Repairers of industrial lockstitch machines for heavy cloth need a replacement vertical-axis rotary hook, complete with shaft and bobbin holder. It catches the needle thread and carries it right round the bobbin to form each stitch. It runs all shift in lint and oil mist, turning twice a stitch, clockwise from above. Operators change bobbins many times a day, by feel.

It must fit machines already in use. The saddle's bearings and pinion take a 9.5 mm h6 shaft, 64 mm long below its thrust face, and oil is pumped in at its lower end. The needle's flank stands 18.4 mm from the shaft's axis, with a scarf 0.25 mm deep facing the hook. A notch in the throat plate takes a stop 3.2 mm wide, 15 mm from the axis, which keeps the bobbin holder from turning. An opener arm nudges the holder once a stitch, 16 mm from the axis and about 75° anticlockwise of the notch. The bobbin is 22 mm across and 10.9 mm high, with a 6 mm hole.

| Need | Target or limit |
|---|---|
| Yearly volume | 20,000 |
| Works cost | EUR 30 at most |
| Speed | 3,000 stitches a minute, 3,500 at most |
| Balance at top speed | ISO 21940-11, G6.3 |
| Height above the thrust face, sewing | 24 mm at most |
| Mass | 95 g at most |
| Temperature | up to 60 °C |
| Thread | up to 0.35 mm thick |
| Bobbin thread pull, adjustable | 0.15 to 0.6 N |
| Play of the holder in the hook, all round the turn | 0.01 to 0.1 mm |
| Bobbin change | one hand, no tools; stays open by itself; 1 to 4 N to open |
| Careless push on the open bobbin retainer | 10 N without harm |
| Pull of a jammed thread at the rim | 20 N without harm |

**Design reasoning**

**The loop must pass all round**

The needle thread travels over the bobbin holder, down its side and under its bottom. So nothing can join the holder to the shaft or the machine. It must float inside the turning hook, and every gap on the thread's way must pass 0.35 mm.

At 3,500 stitches a minute the hook turns at 7,000 rpm; I rate it for 8,000. A bearing 14.4 mm from the axis then slides at 0.0144 × 733 = 10.6 m/s, which calls for hard, ground, oiled faces.

**Bobbin straight into the basket**

A removable bobbin case inside the holder would be quick to change. With a 0.8 mm wall and 0.1 mm of play, it pushes the bearing out by 0.9 mm. The countersinks for the bearing's cover reach 17.8 mm from the axis, so they would move to 18.7 mm, outside the 18.25 mm wall. The needle at 18.4 mm stops the wall from following. The bobbin therefore drops straight into a basket with a 22.6 mm bore, over a 5.85 mm post.

The height from the thrust face adds up to 5 (shoulder) + 2.2 (cup floor) + 0.8 (thread gap) + 0.8 (basket bottom) + 10.9 (bobbin) + 0.3 (bobbin below the rim) + 1.7 (post above the rim) = 21.7 mm.

**A bearing that thread can cross**

The basket has a rib 1.54 mm high and 28.77 mm across, which runs in a 28.8 mm race in the cup. A break in the rib lets the thread through, and a barb at its start holds one leg of the loop against the wall.

A lip all round the cup cannot retain the rib: the lip's 13.8 mm radius would not let the 14.385 mm rib in. I keep a short lip that the break can pass, and cover most of the race with a screwed gib 1.5 mm thick.

A polyamide basket would be light and cheap. Warmed by 40 K it grows 28.8 × 68 × 10⁻⁶ × 40 = 0.08 mm more than the steel cup, and would seize in 0.03 mm of play. Giving it 0.09 mm when cold would leave only 0.01 mm of the 0.1 mm limit for all tolerances. Basket and body are both case-hardening steel, 16MnCr5.

The gap is 0.8 mm under the basket and 0.7 mm beside it. Higher up, the basket's flange comes close to the cup's high wall. A square edge would leave 0.36 mm there; a 0.6 mm chamfer opens this to 0.78 mm.

**Meeting the needle**

The point runs at 18.6 mm radius: 0.2 mm past the needle's flank, 0.05 mm short of the scarf's floor. The rest of the wall stays at 18.25 mm, clear of the needle. A guard blade at 18.4 mm leads the point and touches the flank, so a bent needle is pushed back first. A slit frees the blade from its foot, so a fitter can bend it.

**Shaft and cup in one forging**

A shaft pressed into the cup would need less forging, but it adds a joint, whose runout lies between journals and race. One piece is ground about one axis. Cut from 38 mm bar, 82 mm long, it would start at 0.73 kg for a hook of 85 g and mostly become chips, so the blank is cold forged.

A jammed thread's 20 N at 18.25 mm gives 365 N·mm. In the 8.9 mm grinding groove, with its 5 mm bore, that is 3 MPa in torsion; bending from the rim's top, 19 mm away, adds 6 MPa. The basket's stop finger takes about 24 N at its tip, which is under 40 MPa at its root.

The gap for the thread unbalances the cup. Instead of adding weight I remove it opposite: a hollow under the race, three 5 mm holes and three 2.3 mm holes.

**Oil by its own spin**

Oil rises in the shaft's 5 mm bore. A 2 mm bore would add 8.7 g, nearly all the mass margin, and be 33 diameters deep. The spin drives oil along a sloping 1.25 mm duct and up a riser to a felt wick, which wipes the rib. No oil is led across the thread's path.

**A latch with two rests**

A torsion spring on the latch's pin would push only one way, so the latch would not stay open. Instead, a plunger in the post presses the latch's heel. The heel has two flats and a corner between them, so the latch rests shut and at 90°.

The spring gives 5.7 N/mm × 2.7 mm = 15 N. Acting 1.0 mm behind the pin, it needs 15 × 1.0 / 13.7 = 1.1 N at the tip. Upright, the latch lies within the post's outline, and the bobbin slides over it.

A 10 N push against the open stop, 1.8 mm from the pin, makes 10 × 13.7 / 1.8 = 76 N there. With the spring, the 0.8 mm pin carries about 80 N: 80 MPa in double shear. Bending governs, though: held in the post's cheeks and loaded over the latch's 3 mm width, the pin sees 80 × 3 / 8 = 30 N·mm, or about 600 MPa, more than soft C10C can bear. The latch sees 111 MPa where it thins to 1.2 mm.

**Drag on the bobbin thread**

The thread leaves by a slit and runs under a 0.32 mm spring leaf outside the basket. One M1.2 screw fixes the leaf; a second presses its arch and sets the pinch. The arch also loads that screw against creeping.

**Making 20,000 a year**

- **Body:** forged, turned, milled, drilled, case hardened, ground and blackened. This asks for rounded inside corners, a grinding groove and a centre in the shaft's end.
- **Basket and latch:** metal injection moulded, hardened, ground and chromium plated. Machining the basket's flange, lugs, rib and post from bar would take many set-ups. On the basket, moulding asks for 0.5° of draft, and for the latch pin's holes to lie above the rim, so that slides can core them.
- **Gib, guard, leaf and wick:** blanked from strip or felt.
- **Plunger, pin and tension screws:** cold headed. The pin is drawn soft, for staking, which must change.
- **Spring:** coiled from 0.5 mm wire.
- **Bought:** ISO 2009 M1.6 × 4 screws for the gib, ISO 1580 M1.6 × 2.5 for the guard, and an ISO 4766 M1.6 × 2 oil plug.

**Putting it together**

Plug, wick and guard go on the body. Spring, plunger and latch go into the basket's post; the pin is pushed through and staked; leaf and screws follow. The basket is paired with a body by size, lowered with the rib's break at the lip, then turned. The gib slides in under the flange, squeezes the wick and is screwed down.

**Check against the brief**

- **Volume:** the chosen processes suit 20,000 a year; cycle times for grinding, pairing and balancing are still to be worked out.
- **Cost:** not costed. The forged blank, moulded basket, strip parts and standard screws serve it, but the EUR 30 limit stays open until every part and operation is priced, before release.
- **Speed:** rated above the 7,000 rpm needed; running to be tested.
- **Balance:** missed by calculation, and to be tested. G6.3 allows 8.6 µm. An estimated 0.3 g·mm over at least 60 g of turning mass is 5 µm. A couple remains, about 5 N on the bearings at 8,000 rpm, because I balance in one plane. That is 5 / 838² = 7 × 10⁻⁶ kg·m, or 7 g·mm, where G6.3 allows 0.0086 × 60 = 0.5 g·mm. The body must be balanced in two planes. With the bearings some 40 mm apart and the planes 10 mm, each plane needs 7 × 40 / 10 = 28 g·mm, or 1.8 g at 16 mm radius. That is more than a second cut can find in the cup, so its wall and hollow must be laid out afresh, still to be worked out.
- **Fit in the machine:** met as drawn. The shaft is 9.5 mm h6 and 69 − 5 = 64 mm long below the thrust face. The stop finger is 3.2 mm wide and reaches 15 mm from the axis; the opener's lug meets the arm at 16 mm, 75° from the finger.
- **Lint and long shifts:** not shown; an endurance run in lint and oil mist must prove race, wick and plunger.
- **Height:** met, 21.7 mm.
- **Mass:** met, 85 g.
- **Temperature:** met; designed for 70 °C, and basket and cup expand alike.
- **Thread:** gaps of 0.7 mm or more under and beside the basket as drawn, and an estimated 0.5 mm at the flange at the tolerance limits. A 2.1 mm head on the setting screw would pass only 0.35 mm above the gib, no more than the thickest thread. The 1.8 mm head leaves 0.5 mm, but less of it bears on the leaf. Sewing is to be tested.
- **Thread pull:** not yet certain. Calculation gives 0.15 to 0.63 N, with nothing to spare at the low end and leaving out wrap round the slit; to be measured. With a 0.3 mm leaf, a pinch estimated at 0.4 to 1.3 N, with friction of 0.2 on two sides, would give only 0.16 to 0.52 N. At 0.32 mm the highest pull is 0.52 × (0.32 / 0.3)³ = 0.63 N. The lowest, 0.25 mm of screw travel further out, would be 0.16 × 1.21 = 0.194 N, so the pull changes by 1.75 N/mm. For 0.15 N the screw goes out by another 0.044 / 1.75 = 0.025 mm. That leaves the arch pressed down by only 0.025 mm, and whether the screw creeps there is to be tested. Wrap would raise the lowest pull too, perhaps by more than the screw can still take off. It must be worked out before release; if it is too much, the leaf must be made thinner, and the highest pull worked out again. The arch can't rise instead of the leaf growing thicker: at the lowest pull, a square edge on the gib would leave the needle thread only 0.3 mm beside it, and the 0.2 mm chamfer there opens this to just 0.4 mm.
- **Play:** met along the axis, but unproven across it, where an estimate comes within a tenth of the 0.1 mm limit. It is 0.06 mm along the axis as drawn, and 0.03 to 0.08 mm within the tolerances. Across, where the race's gap meets the rib's break, it is about 0.07 mm as drawn. That is the price of letting thread through. A 28.76 mm rib, unsorted, would have 0.03 to 0.06 mm of play in the race, and about 0.14 mm across the gap at the loosest. So the rib is ground to 28.77 mm, and plated ribs and races are sorted into three sizes and paired, which cuts the spread of each from 0.013 to 0.004 mm. Play in the race is then 0.03 to 0.04 mm, and the 0.14 mm falls with it to 0.14 × 0.037 / 0.056 = 0.09 mm, to be measured; if the loosest pair exceeds 0.1 mm, the rib's break must be made shorter. The tightest pair needs a hot run.
- **Bobbin change:** one hand, no tools, and it stays open: met. The opening force is 1.1 N from the spring and about 1.5 N with friction; to be measured.
- **10 N push:** missed by calculation. The latch bears its 111 MPa, but about 600 MPa in bending is too much for the soft pin. It must be of harder steel, and held otherwise than by staking; neither is in the model yet.
- **Jammed thread:** met, under 40 MPa at the finger.

First articles need a look at the deep oil holes, the sharp corner in the balancing hollow, and the mould's witness lines on the rim, which could snag thread.

The model that follows doesn't yet have the second balancing plane or the harder latch pin. I won't release it without both.

design.py (build123d, millimetres) builds the pieces and their assembly, and ends with product, the parts list, where each made piece names the folder of its shop programs. Its other words: bodies: what moves as one, the first standing still; joins: how the copies of a body hold; joints: a tree, each at 0 in the pose drawn; after: joints that move first; holds_by: the pair that keeps a setting, or hand, or load; flexible: thin and springy; stops: copies that meet at the end of a range; followers: pushed along until they touch; springs: their two ends; order: each copy with the way it comes from, and how far; show: about six seconds of the product at work; stands: false if it is held, hung or bolted down; mounted: what a wall, door or bench holds; set: formed after fitting; comes_out: pulls right out; bends: pressed aside as the other moves; part_of: the larger machine; yearly: how many are made in a year; spec: the ratings, loads, sizes and flows of such a product; turn: leaves its place by turning; tolerances: datums, sizes and fits that matter, by piece.

FILE: design.py
"""Vertical-axis rotary hook of an industrial lockstitch machine, with shaft and bobbin basket."""
from math import cos, radians, sin, sqrt, tan

from build123d import *


# Heights run along the hook's axis from the back of the cup; angles run anticlockwise, seen from the open side.

# Hook body
BODY_R, BODY_CHAMFER = 18.25, 0.2
SHAFT_D, SHAFT_END, SHAFT_CHAMFER = 9.5, -69, 1  # h6, for the saddle's bearings and the pinion
FEED_D, FEED_Z, CENTRE_D = 5, -2.2, 6.3  # blind oil bore up the shaft, and its 60 degree centre
HUB_D, HUB_H = 12, 5  # thrust shoulder
BACK_R, BACK_H = 13, 3  # cone under the floor, in which the oil duct runs
RELIEF_D, RELIEF_W = 8.9, 1.5  # run-out for the grinding wheel
FLOOR_Z, CUP_R, CUP_ROUND = 2.2, 13.2, 2.5  # the thread passes between these and the basket
SEAT_Z = 8.4  # the gib lies on it
RACE_R, LEDGE_Z, RACE_TO = 14.4, 6.8, 210
LIP_R, LIP_Z = 13.8, 9.4  # lip and gib overhang the rib
LIP_FROM, LIP_TO, LIP_CUT_R, LIP_CUT_Z = 355, 40, 14.6, 8.2
ROOT_R, TURNED_ROOT_R = 0.5, 0.8  # inside corners
BEAK_R, BEAK_TOP_R, BEAK_Z = 14.5, 15.2, 12.5  # the high wall that ends in the point
BEAK_END_Y = 11
POINT_R, SWELL_FROM = 18.6, 310  # the point stands out from the wall, into the scarf of the needle
POINT_AT, POINT_Z, POINT_LAND, RIDGE_ROUND = 254, 8.8, 0.2, 0.3
POINT_ROOT, THROAT_R = 299, 15.3  # leaves room for the thread beside the rib
STEP_R, STEP_ANGLE = 1.5, 70  # the race begins with a step, which pushes the thread ahead of it
THROAT_SLOPE, THROAT_Y = 30, -13.5  # underside of the point, and the floor's edge below it
GAP_FROM, GAP_Z, GAP_CORNER, GAP_FLOOR_R = 200, 2.3, 3, 16
HOLLOW_FROM, HOLLOW_TO, HOLLOW_R, HOLLOW_Z, HOLLOW_CUTTER = 16, 78, 14, 5.7, 32  # under the race, to balance the gap
BALANCE_HOLES = ((5, 9, (48, 88, 128)), (2.3, 16.3, (112, 124, 136)))  # diameter, radius, angles: in the floor, and under the gib
OIL_AT, OIL_Z = 158, 3.7
OIL_SLOPE, DUCT_L = 23, 17.5  # the duct slopes down from the plug to the oil bore
PLUG_L, PLUG_SUNK, PLUG_TAP = 2, 0.3, 2.9
RISER_D, RISER_R = 1, 14.3  # from the duct up to the race
RISER_Z = OIL_Z - (BODY_R - RISER_R) * tan(radians(OIL_SLOPE))
WELL_R, WELL_L, WELL_W, WELL_H = 16, 5.5, 2, 1.7  # wick well
WICK_T = 2  # the gib squeezes it into the well

SCREW_D, SCREW_PITCH, SCREW_CORE, SCREW_CLEAR, SLOT_W = 1.6, 0.35, 1.25, 1.8, 0.4
GIB_HEAD, GIB_HEAD_H, GIB_SINK = 3, 1, 3.6  # ISO 2009, in a countersink to ISO 15065
GIB_SCREW_L, GIB_SCREW_TAP, GIB_SCREW_DRILL = 4, 4, 4.8
GUARD_HEAD, GUARD_HEAD_H, GUARD_SCREW_L = 3.2, 1, 2.5  # ISO 1580
TENSION_D, TENSION_PITCH, TENSION_L, TENSION_CLEAR = 1.2, 0.2, 1.7, 1.3
TENSION_HEAD, TENSION_HEAD_H, TENSION_ROUND = 1.8, 0.6, 0.3  # the gib passes under the head

# Gib
GIB_R = BODY_R
GIB_T, GIB_ROUND, GIB_CORNER, GIB_EDGE = 1.5, 1, 0.6, 0.2  # the inner edge is chamfered, to let the thread past the tension leaf
GIB_END_Y = BEAK_END_Y + ROOT_R + 0.3
GIB_SCREW_R, GIB_SCREW_AT = 16, (90, 182)
HORN_FROM, HORN_BLEND = 201, 6
HORN_MID, HORN_TIP = (15.8, 227), (15.2, 255)  # radius, angle

# Needle guard: its blade is a free tongue, which the fitter bends to the needle
GUARD_R = POINT_R - 0.2  # on the flank of a needle whose scarf is 0.25 deep and clears the point by 0.05
GUARD_T, GUARD_BEND, GUARD_FROM = 0.8, 1.2, 203
BLADE_TO, BLADE_Z, BLADE_HEEL_Z = 257, 7.2, 6
BLADE_RAMP, BLADE_TIP = 2.5, 1
FOOT_R, FOOT_TO = 16.2, 288
FOOT_EDGE, FOOT_PLAY, TONGUE_FROM = 8, 0.5, 230  # the foot lies on a flat of the cone
GUARD_SCREW_R, GUARD_SCREW_AT = 11, (220, 262)
FOOT_AT = sum(GUARD_SCREW_AT) / 2

# Basket
BORE_R, WALL_R, RIM_Z, DRAFT = 11.3, 12.5, 15, 0.5  # 0.6 of play round the 22 mm bobbin
BOBBIN_H, BOBBIN_SUNK, BOBBIN_PLAY = 10.9, 0.3, 0.25  # it lies below the rim, with end play under the latch
BED_Z = RIM_Z - BOBBIN_SUNK - BOBBIN_H
BASKET_Z, BASKET_ROUND, BED_ROUND = 3, 2, 0.4
RIB_R, RIB_PLAY, RIB_EDGE = RACE_R - 0.015, 0.03, 0.15  # end play a side, and a chamfer that clears the race's corners
RIB_BREAK, TAIL_AT = (93, 135), 118  # the thread crosses the race at the break, and slips off the tapered tail
GULLET_AT, GULLET_R, BARB_R = 80, 0.4, 0.12  # the rib begins with a barb, which holds the thread against the wall
LEAD_L, LEAD_H, LEAD_IN = 4, 0.2, 0.15  # the barb is eased, to run into the race and under lip and gib
POST_R, POST_MOUTH_R, MOUTH_H = 5.85 / 2, 2.2, 0.15  # for the bobbin's 6 mm hole
POST_BORE_R, HEEL_ROOM_Z, CHEEK_W = 1.6, 13.6, 1.2  # so wide, the cheeks fill the mouth over the pin
POST_Z = 16.7
FLANGE_R, FLANGE_Z, FLANGE_ROUND, FLANGE_FROM, FLANGE_TO = 14.2, 12.7, 1.6, 298, 138
FLANGE_CHAMFER = 0.6  # underneath: the needle thread passes between the flange and the high wall
FACET_AT, FACET_Z, FACET_LEAN = 152, 13.6, 28  # the flange runs out into the wall
LUG_Z, LUG_ROUND, LUG_EDGE = 13.8, 0.7, 0.4  # for the opener lug and the stop finger
LUG_FROM, LUG_TIP, LUG_TO = 214, (17.2, 240), 284
FINGER_AT, FINGER_R, FINGER_W = 162, 15, 3.2  # for the notch in the throat plate
SCOOP_AT, SCOOP_R, SCOOP_Z, SCOOP_LEAN = 196, 7, 13.6, 25
BED_HOLE_D, BED_HOLE_R, BED_HOLE_AT = 3.5, 7, (140, 320)
WALL_HOLES = ((1.8, 183, 11.6), (2.5, 233, 11.7), (3.5, 320, 10.6))  # diameter, angle, height; the leaf's tab dips into the second
PAD_R, PAD_Z, PAD_FROM, PAD_TO = 12.8, 9.8, 240, 345  # carries the leaf and its screws
SLIT_AT, SLIT_Z, SLIT_LEAN, SLIT_W = 287, 10.9, 22, 0.5

# Latch; its own origin is the pin
LATCH_AT, LATCH_W, LATCH_T = 63, 3, 1.2
LATCH_OPEN, LATCH_SWING = 90, 113  # it rests upright, and springs back there from its stop on the post
NOSE_FROM, NOSE_UNDER, NOSE_TO, NOTCH_Z = 9, 10.8, 13.7, 14  # the underside is level as far as the bobbin's rim
KEEP_Z = BED_Z + BOBBIN_H + BOBBIN_PLAY
KEEP_FROM, KEEP_TO, KEEP_RAMP = 1.3, 4.2, 1.5  # keeps the bobbin by its hub; a nail fits under the rest
SLOT_PLAY, NOTCH_PLAY = 0.15, 0.25  # a side
PIN_D, PIN_L, PIN_HEAD = 0.8, 5.4, 0.95  # a head at one end, and staked at the other, both just sunk
EYE_R, EYE_D = 1.5 * PIN_D, 0.9  # the pin keeps 1.5 d from the edges of post and latch
PIN_OFF, PIN_Z = 0.2, POST_Z - EYE_R
HEEL_H, HEEL_L, HEEL_ROUND = 1.4, 0.3, 0.2  # the plunger presses only behind the pin
PLUNGER_D, PLUNGER_H, PLUNGER_CHAMFER, STEM_D, STEM_L = 3, 3.4, 0.15, 1.6, 3
SPRING_D, SPRING_WIRE, SPRING_COILS, SPRING_FREE = 2.8, 0.5, 9, 9.6
PLUNGER_Z = PIN_Z - HEEL_H - PLUNGER_H
SPRING_L = PLUNGER_Z - BED_Z

# Tension leaf: it arches from its heel over the slit, and its tip pinches the thread on the end of the pad.
# The thread leaves below the tab, which keeps it there, and runs on under the lug to the needle.
LEAF_T, LEAF_W, LEAF_Z = 0.32, 2.6, 11.3
LEAF_PRESS = 0.15  # the regulator presses the free arch down so far, and is held by it
LEAF_SCREW_AT, REGULATOR_AT = 335, 302
LEAF_LIFT_AT, LEAF_TO, LEAF_ARCH_R = 328, 343, 11.7
TAB_W, TAB_R, TAB_ANGLE, TAB_L = 0.9, 1.2, 60, 0.4
LEAF_HALF = (LEAF_LIFT_AT - PAD_FROM) / 2
LEAF_OFF = (PAD_R - LEAF_ARCH_R) / cos(radians(LEAF_HALF))  # from the hook's axis to the centre of the arch
LEAF_FLAT = LEAF_OFF * sin(radians(LEAF_HALF))
REGULATOR_R = LEAF_ARCH_R + LEAF_OFF * cos(radians(REGULATOR_AT - PAD_FROM - LEAF_HALF))

UP = (Align.CENTER, Align.CENTER, Align.MIN)
DOWN = (Align.CENTER, Align.CENTER, Align.MAX)


def polar(r, angle, z=0):
    return Vector(r * cos(radians(angle)), r * sin(radians(angle)), z)


def facing(r, angle, z):
    """A plane on a round wall: z points outward, x anticlockwise, y along the hook's axis."""
    return Plane(polar(r, angle, z), x_dir=polar(1, angle + 90), z_dir=polar(1, angle))


def radial(angle):
    """A plane through the hook's axis: x is the radius, y the height."""
    return Plane((0, 0, 0), x_dir=polar(1, angle), z_dir=polar(1, angle - 90))


def point_face():
    """The inner face of the point, seen along the axis: from past the tip to its root, and round the step into the cup."""
    root = polar(THROAT_R, POINT_ROOT)
    with BuildLine() as face:
        inner = TangentArc(root, polar(POINT_R, POINT_AT), tangent=polar(1, POINT_ROOT - 90))
        Line(inner @ 1, inner @ 1 + (inner % 1) * 6)
        step = JernArc(root, polar(1, POINT_ROOT + 90), STEP_R, STEP_ANGLE)
        Line(step @ 1, step @ 1 + (step % 1) * 4)
    return face.wires()[0]


def swell():
    """The outer face of the point, which rises from the wall."""
    return TangentArc(polar(BODY_R, SWELL_FROM), polar(POINT_R, POINT_AT), tangent=polar(1, SWELL_FROM - 90), mode=Mode.PRIVATE)


def cone_z(r):
    """Height of the cone that spreads the loop."""
    return POINT_Z + (POINT_R - r) * (BEAK_Z - POINT_Z) / (POINT_R - BEAK_TOP_R)


def throat_line(x):
    """Height of the point's underside."""
    return POINT_Z - POINT_LAND - (x - polar(POINT_R, POINT_AT).X) * tan(radians(THROAT_SLOPE))


def pocket(sketch):
    """What a cutter with a corner radius takes away above a sketch."""
    with BuildPart() as cut:
        extrude(sketch, BEAK_Z)
        fillet(cut.faces().sort_by_distance(sketch.center())[0].edges(), ROOT_R)
    return cut.part


def beak():
    """The cone, less the gap in the wall; the ridge between them is rounded, since the thread is drawn over it."""
    wide, far = POINT_R + 1, BODY_R + 4
    with BuildSketch(Plane.XY.offset(GAP_Z)) as plan:
        with BuildLine():
            add(point_face())
            inner, outer = sorted((point_face() @ 0, point_face() @ 1), key=abs)
            Polyline(inner, (0, 0), polar(far, RACE_TO), outer)
        make_face()
    gap = pocket(plan.sketch)
    with BuildPart() as cone:
        with BuildSketch(radial(90)):
            Polygon((0, SHAFT_END - 1), (wide, SHAFT_END - 1), (wide, cone_z(wide)), (CUP_R, cone_z(CUP_R)), (0, cone_z(CUP_R)), align=None)
        revolve()
        add(gap, mode=Mode.SUBTRACT)
        ridge = cone.faces().filter_by(GeomType.CONE).edges().filter_by(lambda e: e.geom_type != GeomType.CIRCLE)
        fillet(ridge.filter_by(lambda e: e.center().X > polar(far, POINT_AT - 10).X and e.center().Y < 0), RIDGE_ROUND)
    return cone.part


DUCT = facing(BODY_R, OIL_AT, OIL_Z).location * Rot(X=-OIL_SLOPE)
WELL = Pos(polar(WELL_R, OIL_AT, SEAT_Z - WELL_H)) * Rot(Z=OIL_AT + 90)


def well_outline(reach):
    """The wick's well, with a spout that reaches so far toward the axis."""
    with BuildSketch() as outline:
        SlotOverall(WELL_L, WELL_W)
        Rectangle(WELL_W, reach, align=(Align.CENTER, Align.MIN))
    return outline.sketch


def make_body():
    shaft_r, hub_r, feed_r, far = SHAFT_D / 2, HUB_D / 2, FEED_D / 2, BODY_R + 4
    with BuildSketch(Plane.XY.offset(SEAT_Z)) as seat:  # for the gib
        Polygon((far, BEAK_END_Y), (far, far), (-far, far), polar(2 * far, RACE_TO + 10), (0, 0), (0, BEAK_END_Y), align=None)
    with BuildSketch(Plane.XZ.offset(-THROAT_Y)) as throat:  # under the point
        Polygon((-far, throat_line(-far)), (-far, throat_line(far)), (far, throat_line(far)), align=None)
    with BuildSketch() as wall:
        Circle(BODY_R)
        with BuildLine():
            add(swell())
            Polyline(swell() @ 1, polar(POINT_R, POINT_AT - 5), (0, 0), swell() @ 0)
        make_face()
    pockets, cone = [pocket(s.sketch) for s in (seat, throat)], beak()
    with BuildPart() as body:
        with BuildSketch(Plane.XZ) as section:
            Polygon((0, FEED_Z + feed_r * tan(radians(31))), (feed_r, FEED_Z),
                    (feed_r, SHAFT_END + (CENTRE_D - FEED_D) / 2 / tan(radians(30))), (CENTRE_D / 2, SHAFT_END),
                    (shaft_r - SHAFT_CHAMFER, SHAFT_END), (shaft_r, SHAFT_END + SHAFT_CHAMFER),
                    (shaft_r, -HUB_H - RELIEF_W), (RELIEF_D / 2, -HUB_H - RELIEF_W), (RELIEF_D / 2, -HUB_H),
                    (hub_r, -HUB_H), (hub_r, -BACK_H), (BACK_R, 0), (BODY_R - BODY_CHAMFER, 0), (far, far - BODY_R + BODY_CHAMFER),
                    (far, BEAK_Z), (BEAK_R, BEAK_Z), (BEAK_R, LIP_Z), (LIP_R, LIP_Z), (LIP_R, SEAT_Z), (RACE_R, SEAT_Z),
                    (RACE_R, LEDGE_Z), (CUP_R, LEDGE_Z), (CUP_R, FLOOR_Z), (0, FLOOR_Z), align=None)
            fillet(section.vertices().sort_by_distance((hub_r, -BACK_H))[0], TURNED_ROOT_R)
            fillet(section.vertices().sort_by_distance((CUP_R, FLOOR_Z))[0], CUP_ROUND)
        revolve()
        extrude(wall.sketch, -2 * SHAFT_END, both=True, mode=Mode.INTERSECT)
        add(cone, mode=Mode.INTERSECT)
        add(pockets, mode=Mode.SUBTRACT)
        # only a short lip is left, which the break in the rib can pass
        with BuildSketch(Plane.XY.offset(LIP_CUT_Z)):
            SlotArc(CenterArc((0, 0), LIP_CUT_R - GAP_CORNER, LIP_TO, LIP_FROM - LIP_TO, mode=Mode.PRIVATE), 2 * GAP_CORNER)
        extrude(amount=BEAK_Z, mode=Mode.SUBTRACT)
        # wall, floor and back are cut away for the needle guard
        with BuildSketch() as notch:
            Polygon((0, 0), polar(far, GAP_FROM), polar(far, POINT_AT - 5), align=None)
            Circle(GAP_FLOOR_R, mode=Mode.SUBTRACT)
            fillet(notch.vertices().sort_by_distance(polar(GAP_FLOOR_R, GAP_FROM))[0], STEP_R)
        extrude(amount=BEAK_Z, mode=Mode.SUBTRACT)
        with Locations(facing(FOOT_EDGE - FOOT_PLAY, FOOT_AT, 0)):
            Box(2 * far, BACK_H, far, align=(Align.CENTER, Align.MAX, Align.MIN), mode=Mode.SUBTRACT)
        with BuildSketch():
            SlotArc(CenterArc((0, 0), HOLLOW_R + HOLLOW_CUTTER / 2, HOLLOW_FROM, HOLLOW_TO - HOLLOW_FROM, mode=Mode.PRIVATE), HOLLOW_CUTTER)
        extrude(amount=HOLLOW_Z, mode=Mode.SUBTRACT)
        for d, r, angles in BALANCE_HOLES:
            with Locations(*(polar(r, a, SEAT_Z) for a in angles)):
                Hole(d / 2, SEAT_Z + BACK_H)
        with Locations(*(polar(GUARD_SCREW_R, a, GAP_Z) for a in GUARD_SCREW_AT)):
            Hole(SCREW_D / 2, GAP_Z)
        with Locations(*(polar(GIB_SCREW_R, a, SEAT_Z) for a in GIB_SCREW_AT)):
            Hole(SCREW_D / 2, GIB_SCREW_TAP)
            Hole(SCREW_CORE / 2, GIB_SCREW_DRILL)
        # the spin drives oil from the shaft's bore out along the duct, and up the riser to the wick and the race
        with Locations(DUCT):
            Hole(SCREW_D / 2, PLUG_TAP)
            Hole(SCREW_CORE / 2, DUCT_L)
        with Locations(polar(RISER_R, OIL_AT, SEAT_Z)):
            Hole(RISER_D / 2, SEAT_Z - RISER_Z)
        extrude(WELL * well_outline(WELL_R - CUP_R + 1), WELL_H, mode=Mode.SUBTRACT)
    return body.part


def gib_outline(corner=GIB_CORNER):
    """An arc that covers the race and narrows to the horn."""
    outer_end, inner_end = (Vector(sqrt(r**2 - GIB_END_Y**2), GIB_END_Y) for r in (GIB_R, LIP_R))
    with BuildSketch() as outline:
        with BuildLine():
            ThreePointArc(outer_end, polar(GIB_R, 120), polar(GIB_R, HORN_FROM))
            ThreePointArc(polar(GIB_R, HORN_FROM), polar(*HORN_MID), polar(*HORN_TIP))
            Line(polar(*HORN_TIP), polar(LIP_R, HORN_TIP[1]))
            ThreePointArc(polar(LIP_R, HORN_TIP[1]), polar(LIP_R, 120), inner_end)
            Line(inner_end, outer_end)
        make_face()
        ends = outline.edges().filter_by(GeomType.LINE).vertices()
        fillet(outline.vertices().sort_by(Axis.X)[0], HORN_BLEND)
        if corner:
            fillet([outline.vertices().sort_by_distance(v)[0] for v in ends], corner)
    return outline.sketch


def make_gib():
    with BuildPart() as gib:
        extrude(gib_outline(corner=0), GIB_T, dir=(0, 0, 1))
        top = gib.edges().group_by(Axis.Z)[-1].filter_by(GeomType.CIRCLE)
        fillet(top.filter_by(lambda e: abs(e.radius - LIP_R) > 0.01), GIB_ROUND)
        top = gib.edges().group_by(Axis.Z)[-1].filter_by(GeomType.CIRCLE)
        chamfer(top.filter_by(lambda e: abs(e.radius - LIP_R) < 0.01), GIB_EDGE)
        extrude(gib_outline(), GIB_T, dir=(0, 0, 1), mode=Mode.INTERSECT)
        with Locations(*(polar(GIB_SCREW_R, a, GIB_T) for a in GIB_SCREW_AT)):
            CounterSinkHole(SCREW_CLEAR / 2, GIB_SINK / 2, counter_sink_angle=90)
    return gib.part

def make_guard():
    heel, tip, inside = polar(GUARD_R, GUARD_FROM).X, polar(GUARD_R, BLADE_TO).X, GUARD_R - GUARD_T
    with BuildPart() as guard:
        with BuildSketch(radial(GUARD_FROM)) as section:
            Polygon((FOOT_R, -GUARD_T), (GUARD_R, -GUARD_T), (GUARD_R, BLADE_Z), (inside, BLADE_Z), (inside, 0), (FOOT_R, 0), align=None)
            fillet(section.vertices().sort_by_distance((GUARD_R, -GUARD_T))[0], GUARD_BEND + GUARD_T)
            fillet(section.vertices().sort_by_distance((inside, 0))[0], GUARD_BEND)
        revolve(revolution_arc=BLADE_TO + 1 - GUARD_FROM)
        # the blade rises from its heel, and ends just under the point
        with BuildSketch(Plane.XZ) as trim:
            Polygon((heel - BLADE_RAMP, 2 * BLADE_HEEL_Z - BLADE_Z), (heel + BLADE_RAMP, BLADE_Z), (tip, BLADE_Z),
                    (tip, -BEAK_Z), (0, -BEAK_Z), (0, BEAK_Z), (heel - BLADE_RAMP, BEAK_Z), align=None)
            fillet(trim.vertices().filter_by(lambda v: heel < v.X < 0 < v.Y), BLADE_TIP)
        extrude(amount=GUARD_R + 1, mode=Mode.SUBTRACT)
        with BuildSketch(radial(GUARD_FROM)):
            Polygon((FOOT_EDGE - 1, -GUARD_T), (FOOT_R, -GUARD_T), (FOOT_R, 0), (FOOT_EDGE - 1, 0), align=None)
        revolve(revolution_arc=FOOT_TO - GUARD_FROM)
        with Locations(facing(FOOT_EDGE, FOOT_AT, 0)):
            Box(2 * GUARD_R, 4 * GUARD_T, FOOT_EDGE, align=DOWN, mode=Mode.SUBTRACT)
        # a slit frees the blade from the foot
        with BuildSketch():
            SlotArc(CenterArc((0, 0), (FOOT_R + inside) / 2, TONGUE_FROM, FOOT_TO - TONGUE_FROM, mode=Mode.PRIVATE), inside - FOOT_R)
        extrude(amount=GUARD_BEND, both=True, mode=Mode.SUBTRACT)
        with Locations(*(polar(GUARD_SCREW_R, a) for a in GUARD_SCREW_AT)):
            Hole(SCREW_CLEAR / 2, GUARD_T)
    return guard.part


BARB = polar(RIB_R - LEAD_IN, RIB_BREAK[0])
PIVOT = Pos(polar(PIN_OFF, LATCH_AT, PIN_Z)) * Rot(Z=LATCH_AT)
PIN_ENDS = [PIVOT * Rot(X=a) * Pos(Z=PIN_L / 2) for a in (90, -90)]


def rib_leads():
    """What is taken off the barb, above and below; the ramps run level across the draw of the mould's slide."""
    start, end, low, high = 2 * LEAD_L, -LEAD_L / 2, LEDGE_Z + RIB_PLAY, SEAT_Z - RIB_PLAY
    with BuildPart() as leads:
        with BuildSketch(Pos(BARB) * radial(LATCH_AT - 90).location):
            for z, out in ((high, LEAD_H), (low, -LEAD_H)):
                Polygon((start, z + out), (end, z + out), (end, z - 1.5 * out), align=None)
        extrude(amount=LEAD_L, both=True)
    return leads.part

def moulded_basket(stock=0):
    """The basket before it is drilled and slit; stock is left on the rib and the bottom for grinding."""
    lean = tan(radians(DRAFT))
    bore_lean, post_lean = lean * (RIM_Z - BED_Z), lean * (POST_Z - BED_Z)
    bottom, leads = BASKET_Z - stock, rib_leads()
    rib_low, rib_high, rib_r = LEDGE_Z + RIB_PLAY - stock, SEAT_Z - RIB_PLAY + stock, RIB_R + stock
    with BuildPart() as rib:  # runs in the race
        with BuildSketch(radial(TAIL_AT)) as section:
            Polygon((WALL_R - 0.5, rib_low), (rib_r, rib_low), (rib_r, rib_high), (WALL_R - 0.5, rib_high), align=None)
            chamfer(section.vertices().group_by(Axis.X)[-1], RIB_EDGE)
        revolve()
        with BuildSketch() as gap:
            Polygon(polar(BEAK_R + 0.3, GULLET_AT - 5), polar(BODY_R, RIB_BREAK[0]), polar(BODY_R, RIB_BREAK[1]),
                    polar(BEAK_R, RIB_BREAK[1] + 1), polar(WALL_R, TAIL_AT), (0, 0),
                    polar(WALL_R, RIB_BREAK[0]), polar(WALL_R, GULLET_AT), BARB, align=None)
            fillet(gap.vertices().sort_by_distance(polar(WALL_R, GULLET_AT))[0], GULLET_R)
            fillet(gap.vertices().sort_by_distance(BARB)[0], BARB_R)
        extrude(amount=RIM_Z, dir=(0, 0, 1), mode=Mode.SUBTRACT)
        add(leads, mode=Mode.SUBTRACT)
    with BuildPart() as lugs:  # the pointed lug for the opener, and the stop finger
        with BuildSketch(Plane.XY.offset(LUG_Z)) as plan:
            Polygon(polar(BORE_R + 0.5, LUG_FROM), polar(*LUG_TIP), polar(WALL_R - 0.1, LUG_TO), (0, 0), align=None)
            fillet(plan.vertices().sort_by_distance(polar(*LUG_TIP))[0], LUG_ROUND)
            with Locations(polar(FINGER_R - FINGER_W, FINGER_AT)):
                RectangleRounded(2 * FINGER_W, FINGER_W, LUG_ROUND, rotation=FINGER_AT)
        extrude(amount=RIM_Z - LUG_Z)
        fillet(lugs.edges().group_by(Axis.Z)[-1], LUG_EDGE)
        Cylinder(BORE_R + 0.2, RIM_Z, align=UP, mode=Mode.SUBTRACT)
    with BuildPart() as basket:
        with BuildSketch(Plane.XZ) as section:
            Polygon((0, bottom), (WALL_R, bottom), (WALL_R, RIM_Z), (BORE_R + bore_lean, RIM_Z),
                    (BORE_R, BED_Z), (POST_R, BED_Z), (POST_R - post_lean, POST_Z), (POST_BORE_R, POST_Z), (POST_BORE_R, HEEL_ROOM_Z),
                    (POST_BORE_R - lean * (HEEL_ROOM_Z - BED_Z), BED_Z), (0, BED_Z), align=None)
            fillet(section.vertices().sort_by_distance((WALL_R, bottom))[0], BASKET_ROUND)
            fillet(section.vertices().sort_by_distance((BORE_R, BED_Z))[0], BED_ROUND)
        revolve()
        add(rib.part)
        with BuildSketch(radial(PAD_FROM)):
            Polygon((WALL_R - 0.5, PAD_Z), (PAD_R, PAD_Z), (PAD_R, FLANGE_Z), (WALL_R - 0.5, FLANGE_Z), align=None)
        revolve(revolution_arc=PAD_TO - PAD_FROM)
        # rounded flange, over which the needle thread slides
        with BuildSketch(radial(FLANGE_FROM)) as flange:
            Polygon((BORE_R + 0.3, FLANGE_Z), (FLANGE_R, FLANGE_Z), (FLANGE_R, RIM_Z), (BORE_R + 0.3, RIM_Z), align=None)
            fillet(flange.vertices().sort_by_distance((FLANGE_R, RIM_Z))[0], FLANGE_ROUND)
            chamfer(flange.vertices().sort_by_distance((FLANGE_R, FLANGE_Z))[0], FLANGE_CHAMFER)
        revolve(revolution_arc=360 + FLANGE_TO - FLANGE_FROM)
        with Locations(facing(WALL_R, FACET_AT, FACET_Z).location * Rot(X=-FACET_LEAN)):
            Box(2 * WALL_R, 6, 4, align=UP, mode=Mode.SUBTRACT)
        add(lugs.part)
        # scoop for the fingertip, and for the bobbin thread on its way to the needle
        with Locations(facing(BORE_R, SCOOP_AT, SCOOP_Z).location * Rot(X=SCOOP_LEAN) * Pos(Y=SCOOP_R)):
            Cylinder(SCOOP_R, 9, mode=Mode.SUBTRACT)
        # the post's mouth, and room for the latch's heel between two cheeks that carry the pin
        with BuildSketch(Plane.XY.offset(POST_Z)):
            Circle(POST_MOUTH_R)
            with Locations(polar(PIN_OFF, LATCH_AT)):
                Rectangle(CHEEK_W, 2 * POST_R, rotation=LATCH_AT, mode=Mode.SUBTRACT)
        extrude(amount=-MOUTH_H, mode=Mode.SUBTRACT)
        with BuildSketch(Plane.XY.offset(HEEL_ROOM_Z)):
            Circle(POST_MOUTH_R)
            Rectangle(2 * POST_R, LATCH_W + 2 * SLOT_PLAY, rotation=LATCH_AT, mode=Mode.INTERSECT)
        extrude(amount=POST_Z - HEEL_ROOM_Z, mode=Mode.SUBTRACT)
        with Locations(*PIN_ENDS):
            CounterSinkHole(PIN_D / 2, PIN_HEAD / 2, PIN_L / 2, counter_sink_angle=90)
        # slot in the post, and notch in the rim, for the latch
        for r, play in ((0, SLOT_PLAY), (BORE_R - 1, NOTCH_PLAY)):
            with Locations(facing(r, LATCH_AT, NOTCH_Z)):
                Box(LATCH_W + 2 * play, 4, 5, align=(Align.CENTER, Align.MIN, Align.MIN), mode=Mode.SUBTRACT)
        with Locations(*(polar(BED_HOLE_R, a, BED_Z) for a in BED_HOLE_AT)):
            Hole(BED_HOLE_D / 2, BED_Z)
    return basket.part


SLIT = facing(WALL_R, SLIT_AT, SLIT_Z).location * Rot(Z=-SLIT_LEAN)


def make_basket():
    with BuildPart() as basket:
        add(moulded_basket())
        tapped = [(TENSION_D, a, LEAF_Z) for a in (LEAF_SCREW_AT, REGULATOR_AT)]
        for d, angle, z in (*WALL_HOLES, *tapped):
            with Locations(facing(PAD_R, angle, z)):
                Hole(d / 2, 2)
        with Locations(SLIT):
            Box(SLIT_W, 6, 6, align=(Align.CENTER, Align.MIN, Align.CENTER), mode=Mode.SUBTRACT)
    return basket.part


def make_latch(stock=0):
    """The heel has a short foot below and a flat behind; the corner between them snaps over the plunger."""
    under, keep, foot = EYE_R - LATCH_T, KEEP_Z - PIN_Z, NOTCH_Z - PIN_Z
    with BuildPart() as latch:
        with BuildSketch(Plane.XZ) as side:
            with BuildLine():
                Polyline((NOSE_FROM, EYE_R), (-EYE_R, EYE_R), (-EYE_R, -HEEL_H), (HEEL_L - EYE_R, -HEEL_H), (EYE_R / 2, -EYE_R),
                         (KEEP_FROM, keep), (KEEP_TO, keep), (KEEP_TO + KEEP_RAMP, under), (NOSE_UNDER, under))
                TangentArc((NOSE_UNDER, under), (NOSE_TO - LATCH_T, foot), tangent=(1, 0))
                Line((NOSE_TO - LATCH_T, foot), (NOSE_TO, foot))
                TangentArc((NOSE_FROM, EYE_R), (NOSE_TO, foot), tangent=(1, 0))
            make_face()
            fillet(side.vertices().group_by(Axis.X)[0], HEEL_ROUND)
            Circle(EYE_D / 2, mode=Mode.SUBTRACT)
        extrude(amount=LATCH_W / 2 + stock, both=True)
    return latch.part


def make_pin():
    r, head, end = PIN_D / 2, PIN_HEAD / 2, PIN_L / 2
    with BuildPart() as pin:
        with BuildSketch(Plane.XZ):
            Polygon((0, -end), (head, -end), (r, head - r - end), (r, end - head + r), (head, end), (0, end), align=None)
        revolve()
    return pin.part


def make_plunger():
    with BuildPart() as plunger:
        Cylinder(PLUNGER_D / 2, PLUNGER_H, align=UP)
        Cylinder(STEM_D / 2, STEM_L, align=DOWN)
        ends = plunger.edges().filter_by(GeomType.CIRCLE).sort_by(Axis.Z)
        chamfer([ends[0], ends[-1]], PLUNGER_CHAMFER)
    return plunger.part


def make_spring():
    with BuildPart() as spring:
        Cylinder(SPRING_D / 2, SPRING_L, align=UP)
        Cylinder(SPRING_D / 2 - SPRING_WIRE, SPRING_L, align=UP, mode=Mode.SUBTRACT)
    return spring.part


def make_leaf():
    with BuildPart() as leaf:
        with BuildSketch():
            with BuildLine():
                heel = CenterArc((0, 0), PAD_R + LEAF_T / 2, LEAF_TO, LEAF_LIFT_AT - LEAF_TO)
                flat = Line(heel @ 1, heel @ 1 + (heel % 1) * LEAF_FLAT)
                arch = JernArc(flat @ 1, flat % 1, LEAF_ARCH_R + LEAF_T / 2, -2 * LEAF_HALF)
                tip = Line(arch @ 1, arch @ 1 + (arch % 1) * LEAF_FLAT)
                tab = JernArc(tip @ 1, tip % 1, TAB_R + LEAF_T / 2, -TAB_ANGLE)
                Line(tab @ 1, tab @ 1 + (tab % 1) * TAB_L)
            trace(line_width=LEAF_T)
        extrude(amount=LEAF_W / 2, both=True)
        with Locations(facing(PAD_R, PAD_FROM, LEAF_W / 2 - TAB_W)):  # only the tab goes past the pad
            Box(3, LEAF_W, 3, align=(Align.MAX, Align.MAX, Align.CENTER), mode=Mode.SUBTRACT)
        with Locations(*(facing(REGULATOR_R + 1, a, 0) for a in (LEAF_SCREW_AT, REGULATOR_AT))):
            Hole(TENSION_CLEAR / 2, 2)
    return leaf.part


def make_tension_screw():
    with BuildPart() as screw:
        Cylinder(TENSION_HEAD / 2, TENSION_HEAD_H, align=UP)
        fillet(screw.edges().group_by(Axis.Z)[-1], TENSION_ROUND)
        Cylinder(TENSION_D / 2, TENSION_L, align=DOWN)
        with Locations((0, 0, TENSION_HEAD_H)):
            Box(TENSION_HEAD, SLOT_W, TENSION_HEAD_H, mode=Mode.SUBTRACT)
    return screw.part


def make_wick():
    """Its tongue wipes the rib."""
    with BuildPart() as wick:
        extrude(well_outline(WELL_R - RIB_R), WICK_T)
    return wick.part


def make_gib_screw():
    cone = (GIB_HEAD - SCREW_D) / 2
    with BuildPart() as screw:
        Cylinder(GIB_HEAD / 2, GIB_HEAD_H - cone, align=DOWN)
        with Locations((0, 0, -GIB_HEAD_H)):
            Cone(SCREW_D / 2, GIB_HEAD / 2, cone, align=UP)
        Cylinder(SCREW_D / 2, GIB_SCREW_L, align=DOWN)
        Box(2 * GIB_HEAD, SLOT_W, 2 * SLOT_W, mode=Mode.SUBTRACT)
    return screw.part


def make_guard_screw():
    with BuildPart() as screw:
        Cylinder(GUARD_HEAD / 2, GUARD_HEAD_H, align=UP)
        fillet(screw.edges().group_by(Axis.Z)[-1], GUARD_HEAD_H / 2)
        Cylinder(SCREW_D / 2, GUARD_SCREW_L, align=DOWN)
        with Locations((0, 0, GUARD_HEAD_H)):
            Box(2 * GUARD_HEAD, SLOT_W, 2 * SLOT_W, mode=Mode.SUBTRACT)
    return screw.part


def make_plug():
    with BuildPart() as plug:
        Cylinder(SCREW_D / 2, PLUG_L, align=DOWN)
        chamfer(plug.edges().filter_by(GeomType.CIRCLE), 0.2)
        Box(SCREW_D, 0.25, 1.4, mode=Mode.SUBTRACT)
    return plug.part


LYING = Plane((0, 0, POINT_R), x_dir=(0, 1, 0), z_dir=(1, 0, 0)).location

if __name__ == "__main__":
    gib_screw, guard_screw, tension_screw = make_gib_screw(), make_guard_screw(), make_tension_screw()
    assembly = Compound(children=[
        LYING * make_basket(),  # Basket-1
        LYING * make_body(),  # Hook body-1
        LYING * Pos(Z=SEAT_Z) * make_gib(),  # Gib-1
        *[LYING * Pos(polar(GIB_SCREW_R, a, SEAT_Z + GIB_T)) * Rot(Z=90) * gib_screw for a in GIB_SCREW_AT],  # Gib screw
        LYING * make_guard(),  # Needle guard-1
        *[LYING * Pos(polar(GUARD_SCREW_R, a, -GUARD_T)) * Rot(X=180) * guard_screw for a in GUARD_SCREW_AT],  # Guard screw
        LYING * DUCT * Pos(Z=-PLUG_SUNK) * make_plug(),  # Oil plug-1
        LYING * WELL * make_wick(),  # Oil wick-1
        LYING * PIVOT * make_latch(),  # Latch-1
        LYING * PIVOT * Rot(X=90) * make_pin(),  # Latch pin-1
        LYING * Pos(Z=PLUNGER_Z) * make_plunger(),  # Latch plunger-1
        LYING * Pos(Z=BED_Z) * make_spring(),  # Latch spring-1
        LYING * Pos(Z=LEAF_Z) * make_leaf(),  # Tension leaf-1
        LYING * facing(PAD_R + LEAF_T, LEAF_SCREW_AT, LEAF_Z).location * tension_screw,  # Tension screw-1
        LYING * facing(REGULATOR_R + LEAF_T - LEAF_PRESS, REGULATOR_AT, LEAF_Z).location * tension_screw,  # Tension screw-2
    ])


def place(v):
    """A point of the hook's own frame, as the product lies."""
    return [v.Z, v.X, v.Y + POINT_R]


def way(angle):
    """A radial direction, as the product lies."""
    return [0, cos(radians(angle)), sin(radians(angle))]


def thread(d, pitch, start, end):
    return [{"male": True, "d": d, "pitch": pitch, "from": [0, 0, start], "to": [0, 0, end]}]


AXIS, BACK, CENTRE = [1, 0, 0], [-1, 0, 0], [0, 0, POINT_R]
STEEL, DARK = "case-hardening steel 16MnCr5", "#4c463c blackened steel"
product = {
    "name": "Sewing machine rotary hook with shaft and bobbin basket",
    "yearly": 20000,
    "pieces": {
        "Hook body": {"folder": "body", "material": STEEL, "finish": DARK},
        "Gib": {"folder": "gib", "material": STEEL, "finish": DARK},
        "Needle guard": {"folder": "guard", "material": STEEL, "finish": "blackened steel"},
        "Basket": {"folder": "basket", "material": STEEL, "finish": "chrome"},
        "Latch": {"folder": "latch", "material": "alloy steel 42CrMo4", "finish": "chrome"},
        "Latch pin": {"folder": "pin", "material": "cold-heading steel C10C", "finish": "steel", "set": True},
        "Latch plunger": {"folder": "plunger", "material": STEEL, "finish": "steel"},
        "Latch spring": {"folder": "spring", "material": "spring steel", "finish": "steel"},
        "Tension leaf": {"folder": "leaf", "material": "spring steel", "finish": "blackened steel", "flexible": True},
        "Tension screw": {"folder": "tension_screw", "material": "bolt steel 23MnB4", "finish": "blackened steel",
                          "threads": thread(TENSION_D, TENSION_PITCH, 0, -TENSION_L)},
        "Oil wick": {"folder": "wick", "material": "felt", "finish": "green felt"},
        "Gib screw": {"bought": "slotted countersunk screw ISO 2009 M1.6 x 4, thread lock", "material": "steel", "finish": DARK,
                      "threads": thread(SCREW_D, SCREW_PITCH, -GIB_HEAD_H, -GIB_SCREW_L)},
        "Guard screw": {"bought": "slotted pan head screw ISO 1580 M1.6 x 2.5, thread lock", "material": "steel", "finish": "blackened steel",
                        "threads": thread(SCREW_D, SCREW_PITCH, 0, -GUARD_SCREW_L)},
        "Oil plug": {"bought": "slotted set screw ISO 4766 M1.6 x 2, thread lock", "material": "steel", "finish": DARK,
                     "threads": thread(SCREW_D, SCREW_PITCH, 0, -PLUG_L)},
    },
    "bodies": {
        "basket": ["Basket-1"],
        "hook": ["Hook body-1", "Gib-1", "Gib screw-1", "Gib screw-2", "Needle guard-1", "Guard screw-1", "Guard screw-2",
                 "Oil plug-1", "Oil wick-1"],
        "latch": ["Latch-1"],
        "plunger": ["Latch plunger-1"],
        "regulator": ["Tension screw-2"],
    },
    "joins": [["Latch pin-1", "Basket-1", "stake"]],
    "joints": [
        {"name": "turn", "type": "hinge", "on": "basket", "moves": "hook", "at": CENTRE, "axis": BACK},
        {"name": "lift", "type": "hinge", "on": "basket", "moves": "latch", "at": place(PIVOT.position), "axis": way(LATCH_AT - 90),
         "range": [0, LATCH_SWING], "holds_by": ["Latch plunger-1", "Latch-1"]},
        {"name": "plunge", "type": "slide", "on": "basket", "moves": "plunger", "at": CENTRE, "axis": AXIS, "range": [-0.4, HEEL_H - EYE_R]},
        {"name": "tension", "type": "screw", "on": "basket", "moves": "regulator", "at": place(polar(PAD_R, REGULATOR_AT, LEAF_Z)),
         "axis": way(REGULATOR_AT + 180), "pitch": TENSION_PITCH, "range": [-2200, 360], "comes_out": True,
         "after": {"turn": 180},  # the driver reaches it over the gib; it sews between -225 and 270
         "holds_by": ["Tension leaf-1", "Tension screw-2"]},
    ],
    "stops": [{"joint": "lift", "at": a, "between": ["Latch-1", "Basket-1"]} for a in (0, LATCH_SWING)],
    "followers": [{"joint": "plunge", "between": ["Latch plunger-1", "Latch-1"], "toward": 1}],
    "bends": [["Tension leaf-1", "Tension screw-2"]],
    "springs": [{"copy": "Latch spring-1", "from": ["basket", [BED_Z, 0, POINT_R]], "to": ["plunger", [PLUNGER_Z, 0, POINT_R]]}],
    "order": [
        {"put": ["Hook body-1"]},
        {"put": ["Oil plug-1"], "from": [sin(radians(OIL_SLOPE)), *(c * cos(radians(OIL_SLOPE)) for c in way(OIL_AT)[1:])], "travel": 5},
        {"put": ["Oil wick-1"], "from": AXIS, "travel": 10},
        {"put": ["Needle guard-1"], "from": BACK, "travel": 15},
        {"put": ["Guard screw-1", "Guard screw-2"], "from": BACK, "travel": 6},
        {"group": "basket", "steps": [
            {"put": ["Basket-1"]},
            {"put": ["Latch spring-1"], "from": AXIS, "travel": 15},
            {"put": ["Latch plunger-1"], "from": AXIS, "travel": 12},
            {"put": ["Latch-1"], "from": AXIS, "travel": 6},
            {"put": ["Latch pin-1"], "path": [[7 * c for c in way(LATCH_AT - 90)], [5, 0, 0]]},  # down inside the rim, then across
            {"put": ["Tension leaf-1"], "from": way(PAD_FROM + LEAF_HALF), "travel": 12},
            {"put": ["Tension screw-1"], "from": way(LEAF_SCREW_AT), "travel": 6},
            {"put": ["Tension screw-2"], "from": way(REGULATOR_AT), "travel": 6}]},
        {"put": ["@basket"], "turn": {"at": CENTRE, "axis": AXIS, "angle": (LIP_FROM - 360 + LIP_TO - sum(RIB_BREAK)) / 2}, "from": AXIS, "travel": 15},
        {"put": ["Gib-1"], "path": [[WICK_T - WELL_H, 0, 0], [25 * c for c in way(155)]]},  # in under the flange, then down on the wick
        {"put": ["Gib screw-1", "Gib screw-2"], "from": AXIS, "travel": 12},
    ],

    "show": [
        {"move": {"lift": LATCH_OPEN}, "seconds": 1},
        {"move": {"lift": 0}, "seconds": 1},
        {"move": {"turn": 1440}, "seconds": 4, "steady": True},
    ],
    "stands": False,
    "part_of": "industrial sewing machine",
    "mounted": ["Basket-1"],  # the saddle carries the shaft; the throat plate only keeps the basket from turning
    "spec": {"size": [POST_Z - SHAFT_END, 2 * BODY_R, 2 * BODY_R], "grams": 85, "rpm": 8000, "hot": {"Hook body-1": 70, "Oil wick-1": 70},
             "loads": [{"on": "Hook body-1", "newtons": 20, "way": way(POINT_AT + 90), "at": place(polar(GIB_SCREW_R + 1, POINT_ROOT - 20, LEDGE_Z))},
                       {"joint": "lift", "newtons": 10}]},
    "tolerances": {  # plated, sorted into three sizes and paired, the rib has 0.03 to 0.04 of play across the race, and 0.03 to 0.08 along the axis
        "Hook body": {"general": "ISO 2768-fH", "datums": [list(polar(GIB_SCREW_R, 120, SEAT_Z)), [SHAFT_D / 2, 0, SHAFT_END / 2]],
                      "features": [{"at": [0, 0, SHAFT_END / 2], "d": SHAFT_D, "size": "h6", "ra": 0.4},
                                   {"at": [0, RACE_R, LEDGE_Z + 0.5], "size": "H6", "position": 0.02, "ra": 0.2},
                                   {"at": [0, LIP_R, LEDGE_Z], "place": 0.01, "ra": 0.2},
                                   {"at": list(polar(LIP_R + 0.3, LIP_TO / 2, SEAT_Z)), "place": 0.01, "ra": 0.2},
                                   {"at": [HUB_D / 2 - 0.5, 0, -HUB_H], "place": 0.03, "ra": 0.4}]},
        "Basket": {"general": "ISO 2768-mK", "datums": [[-LIP_R, 0, LEDGE_Z + RIB_PLAY], [-RIB_R, 0, LEDGE_Z + 0.5]],
                   "features": [{"at": [-RIB_R, 0, LEDGE_Z + 0.5], "size": "h6", "ra": 0.2},
                                {"at": [-LIP_R, 0, SEAT_Z - RIB_PLAY], "place": 0.01, "ra": 0.2}]},
        "Gib": {"general": "ISO 2768-fH", "datums": [list(polar(GIB_SCREW_R, 120))],
                "features": [{"at": list(polar(GIB_SCREW_R, OIL_AT)), "place": 0.005, "ra": 0.2}]},
    },
}
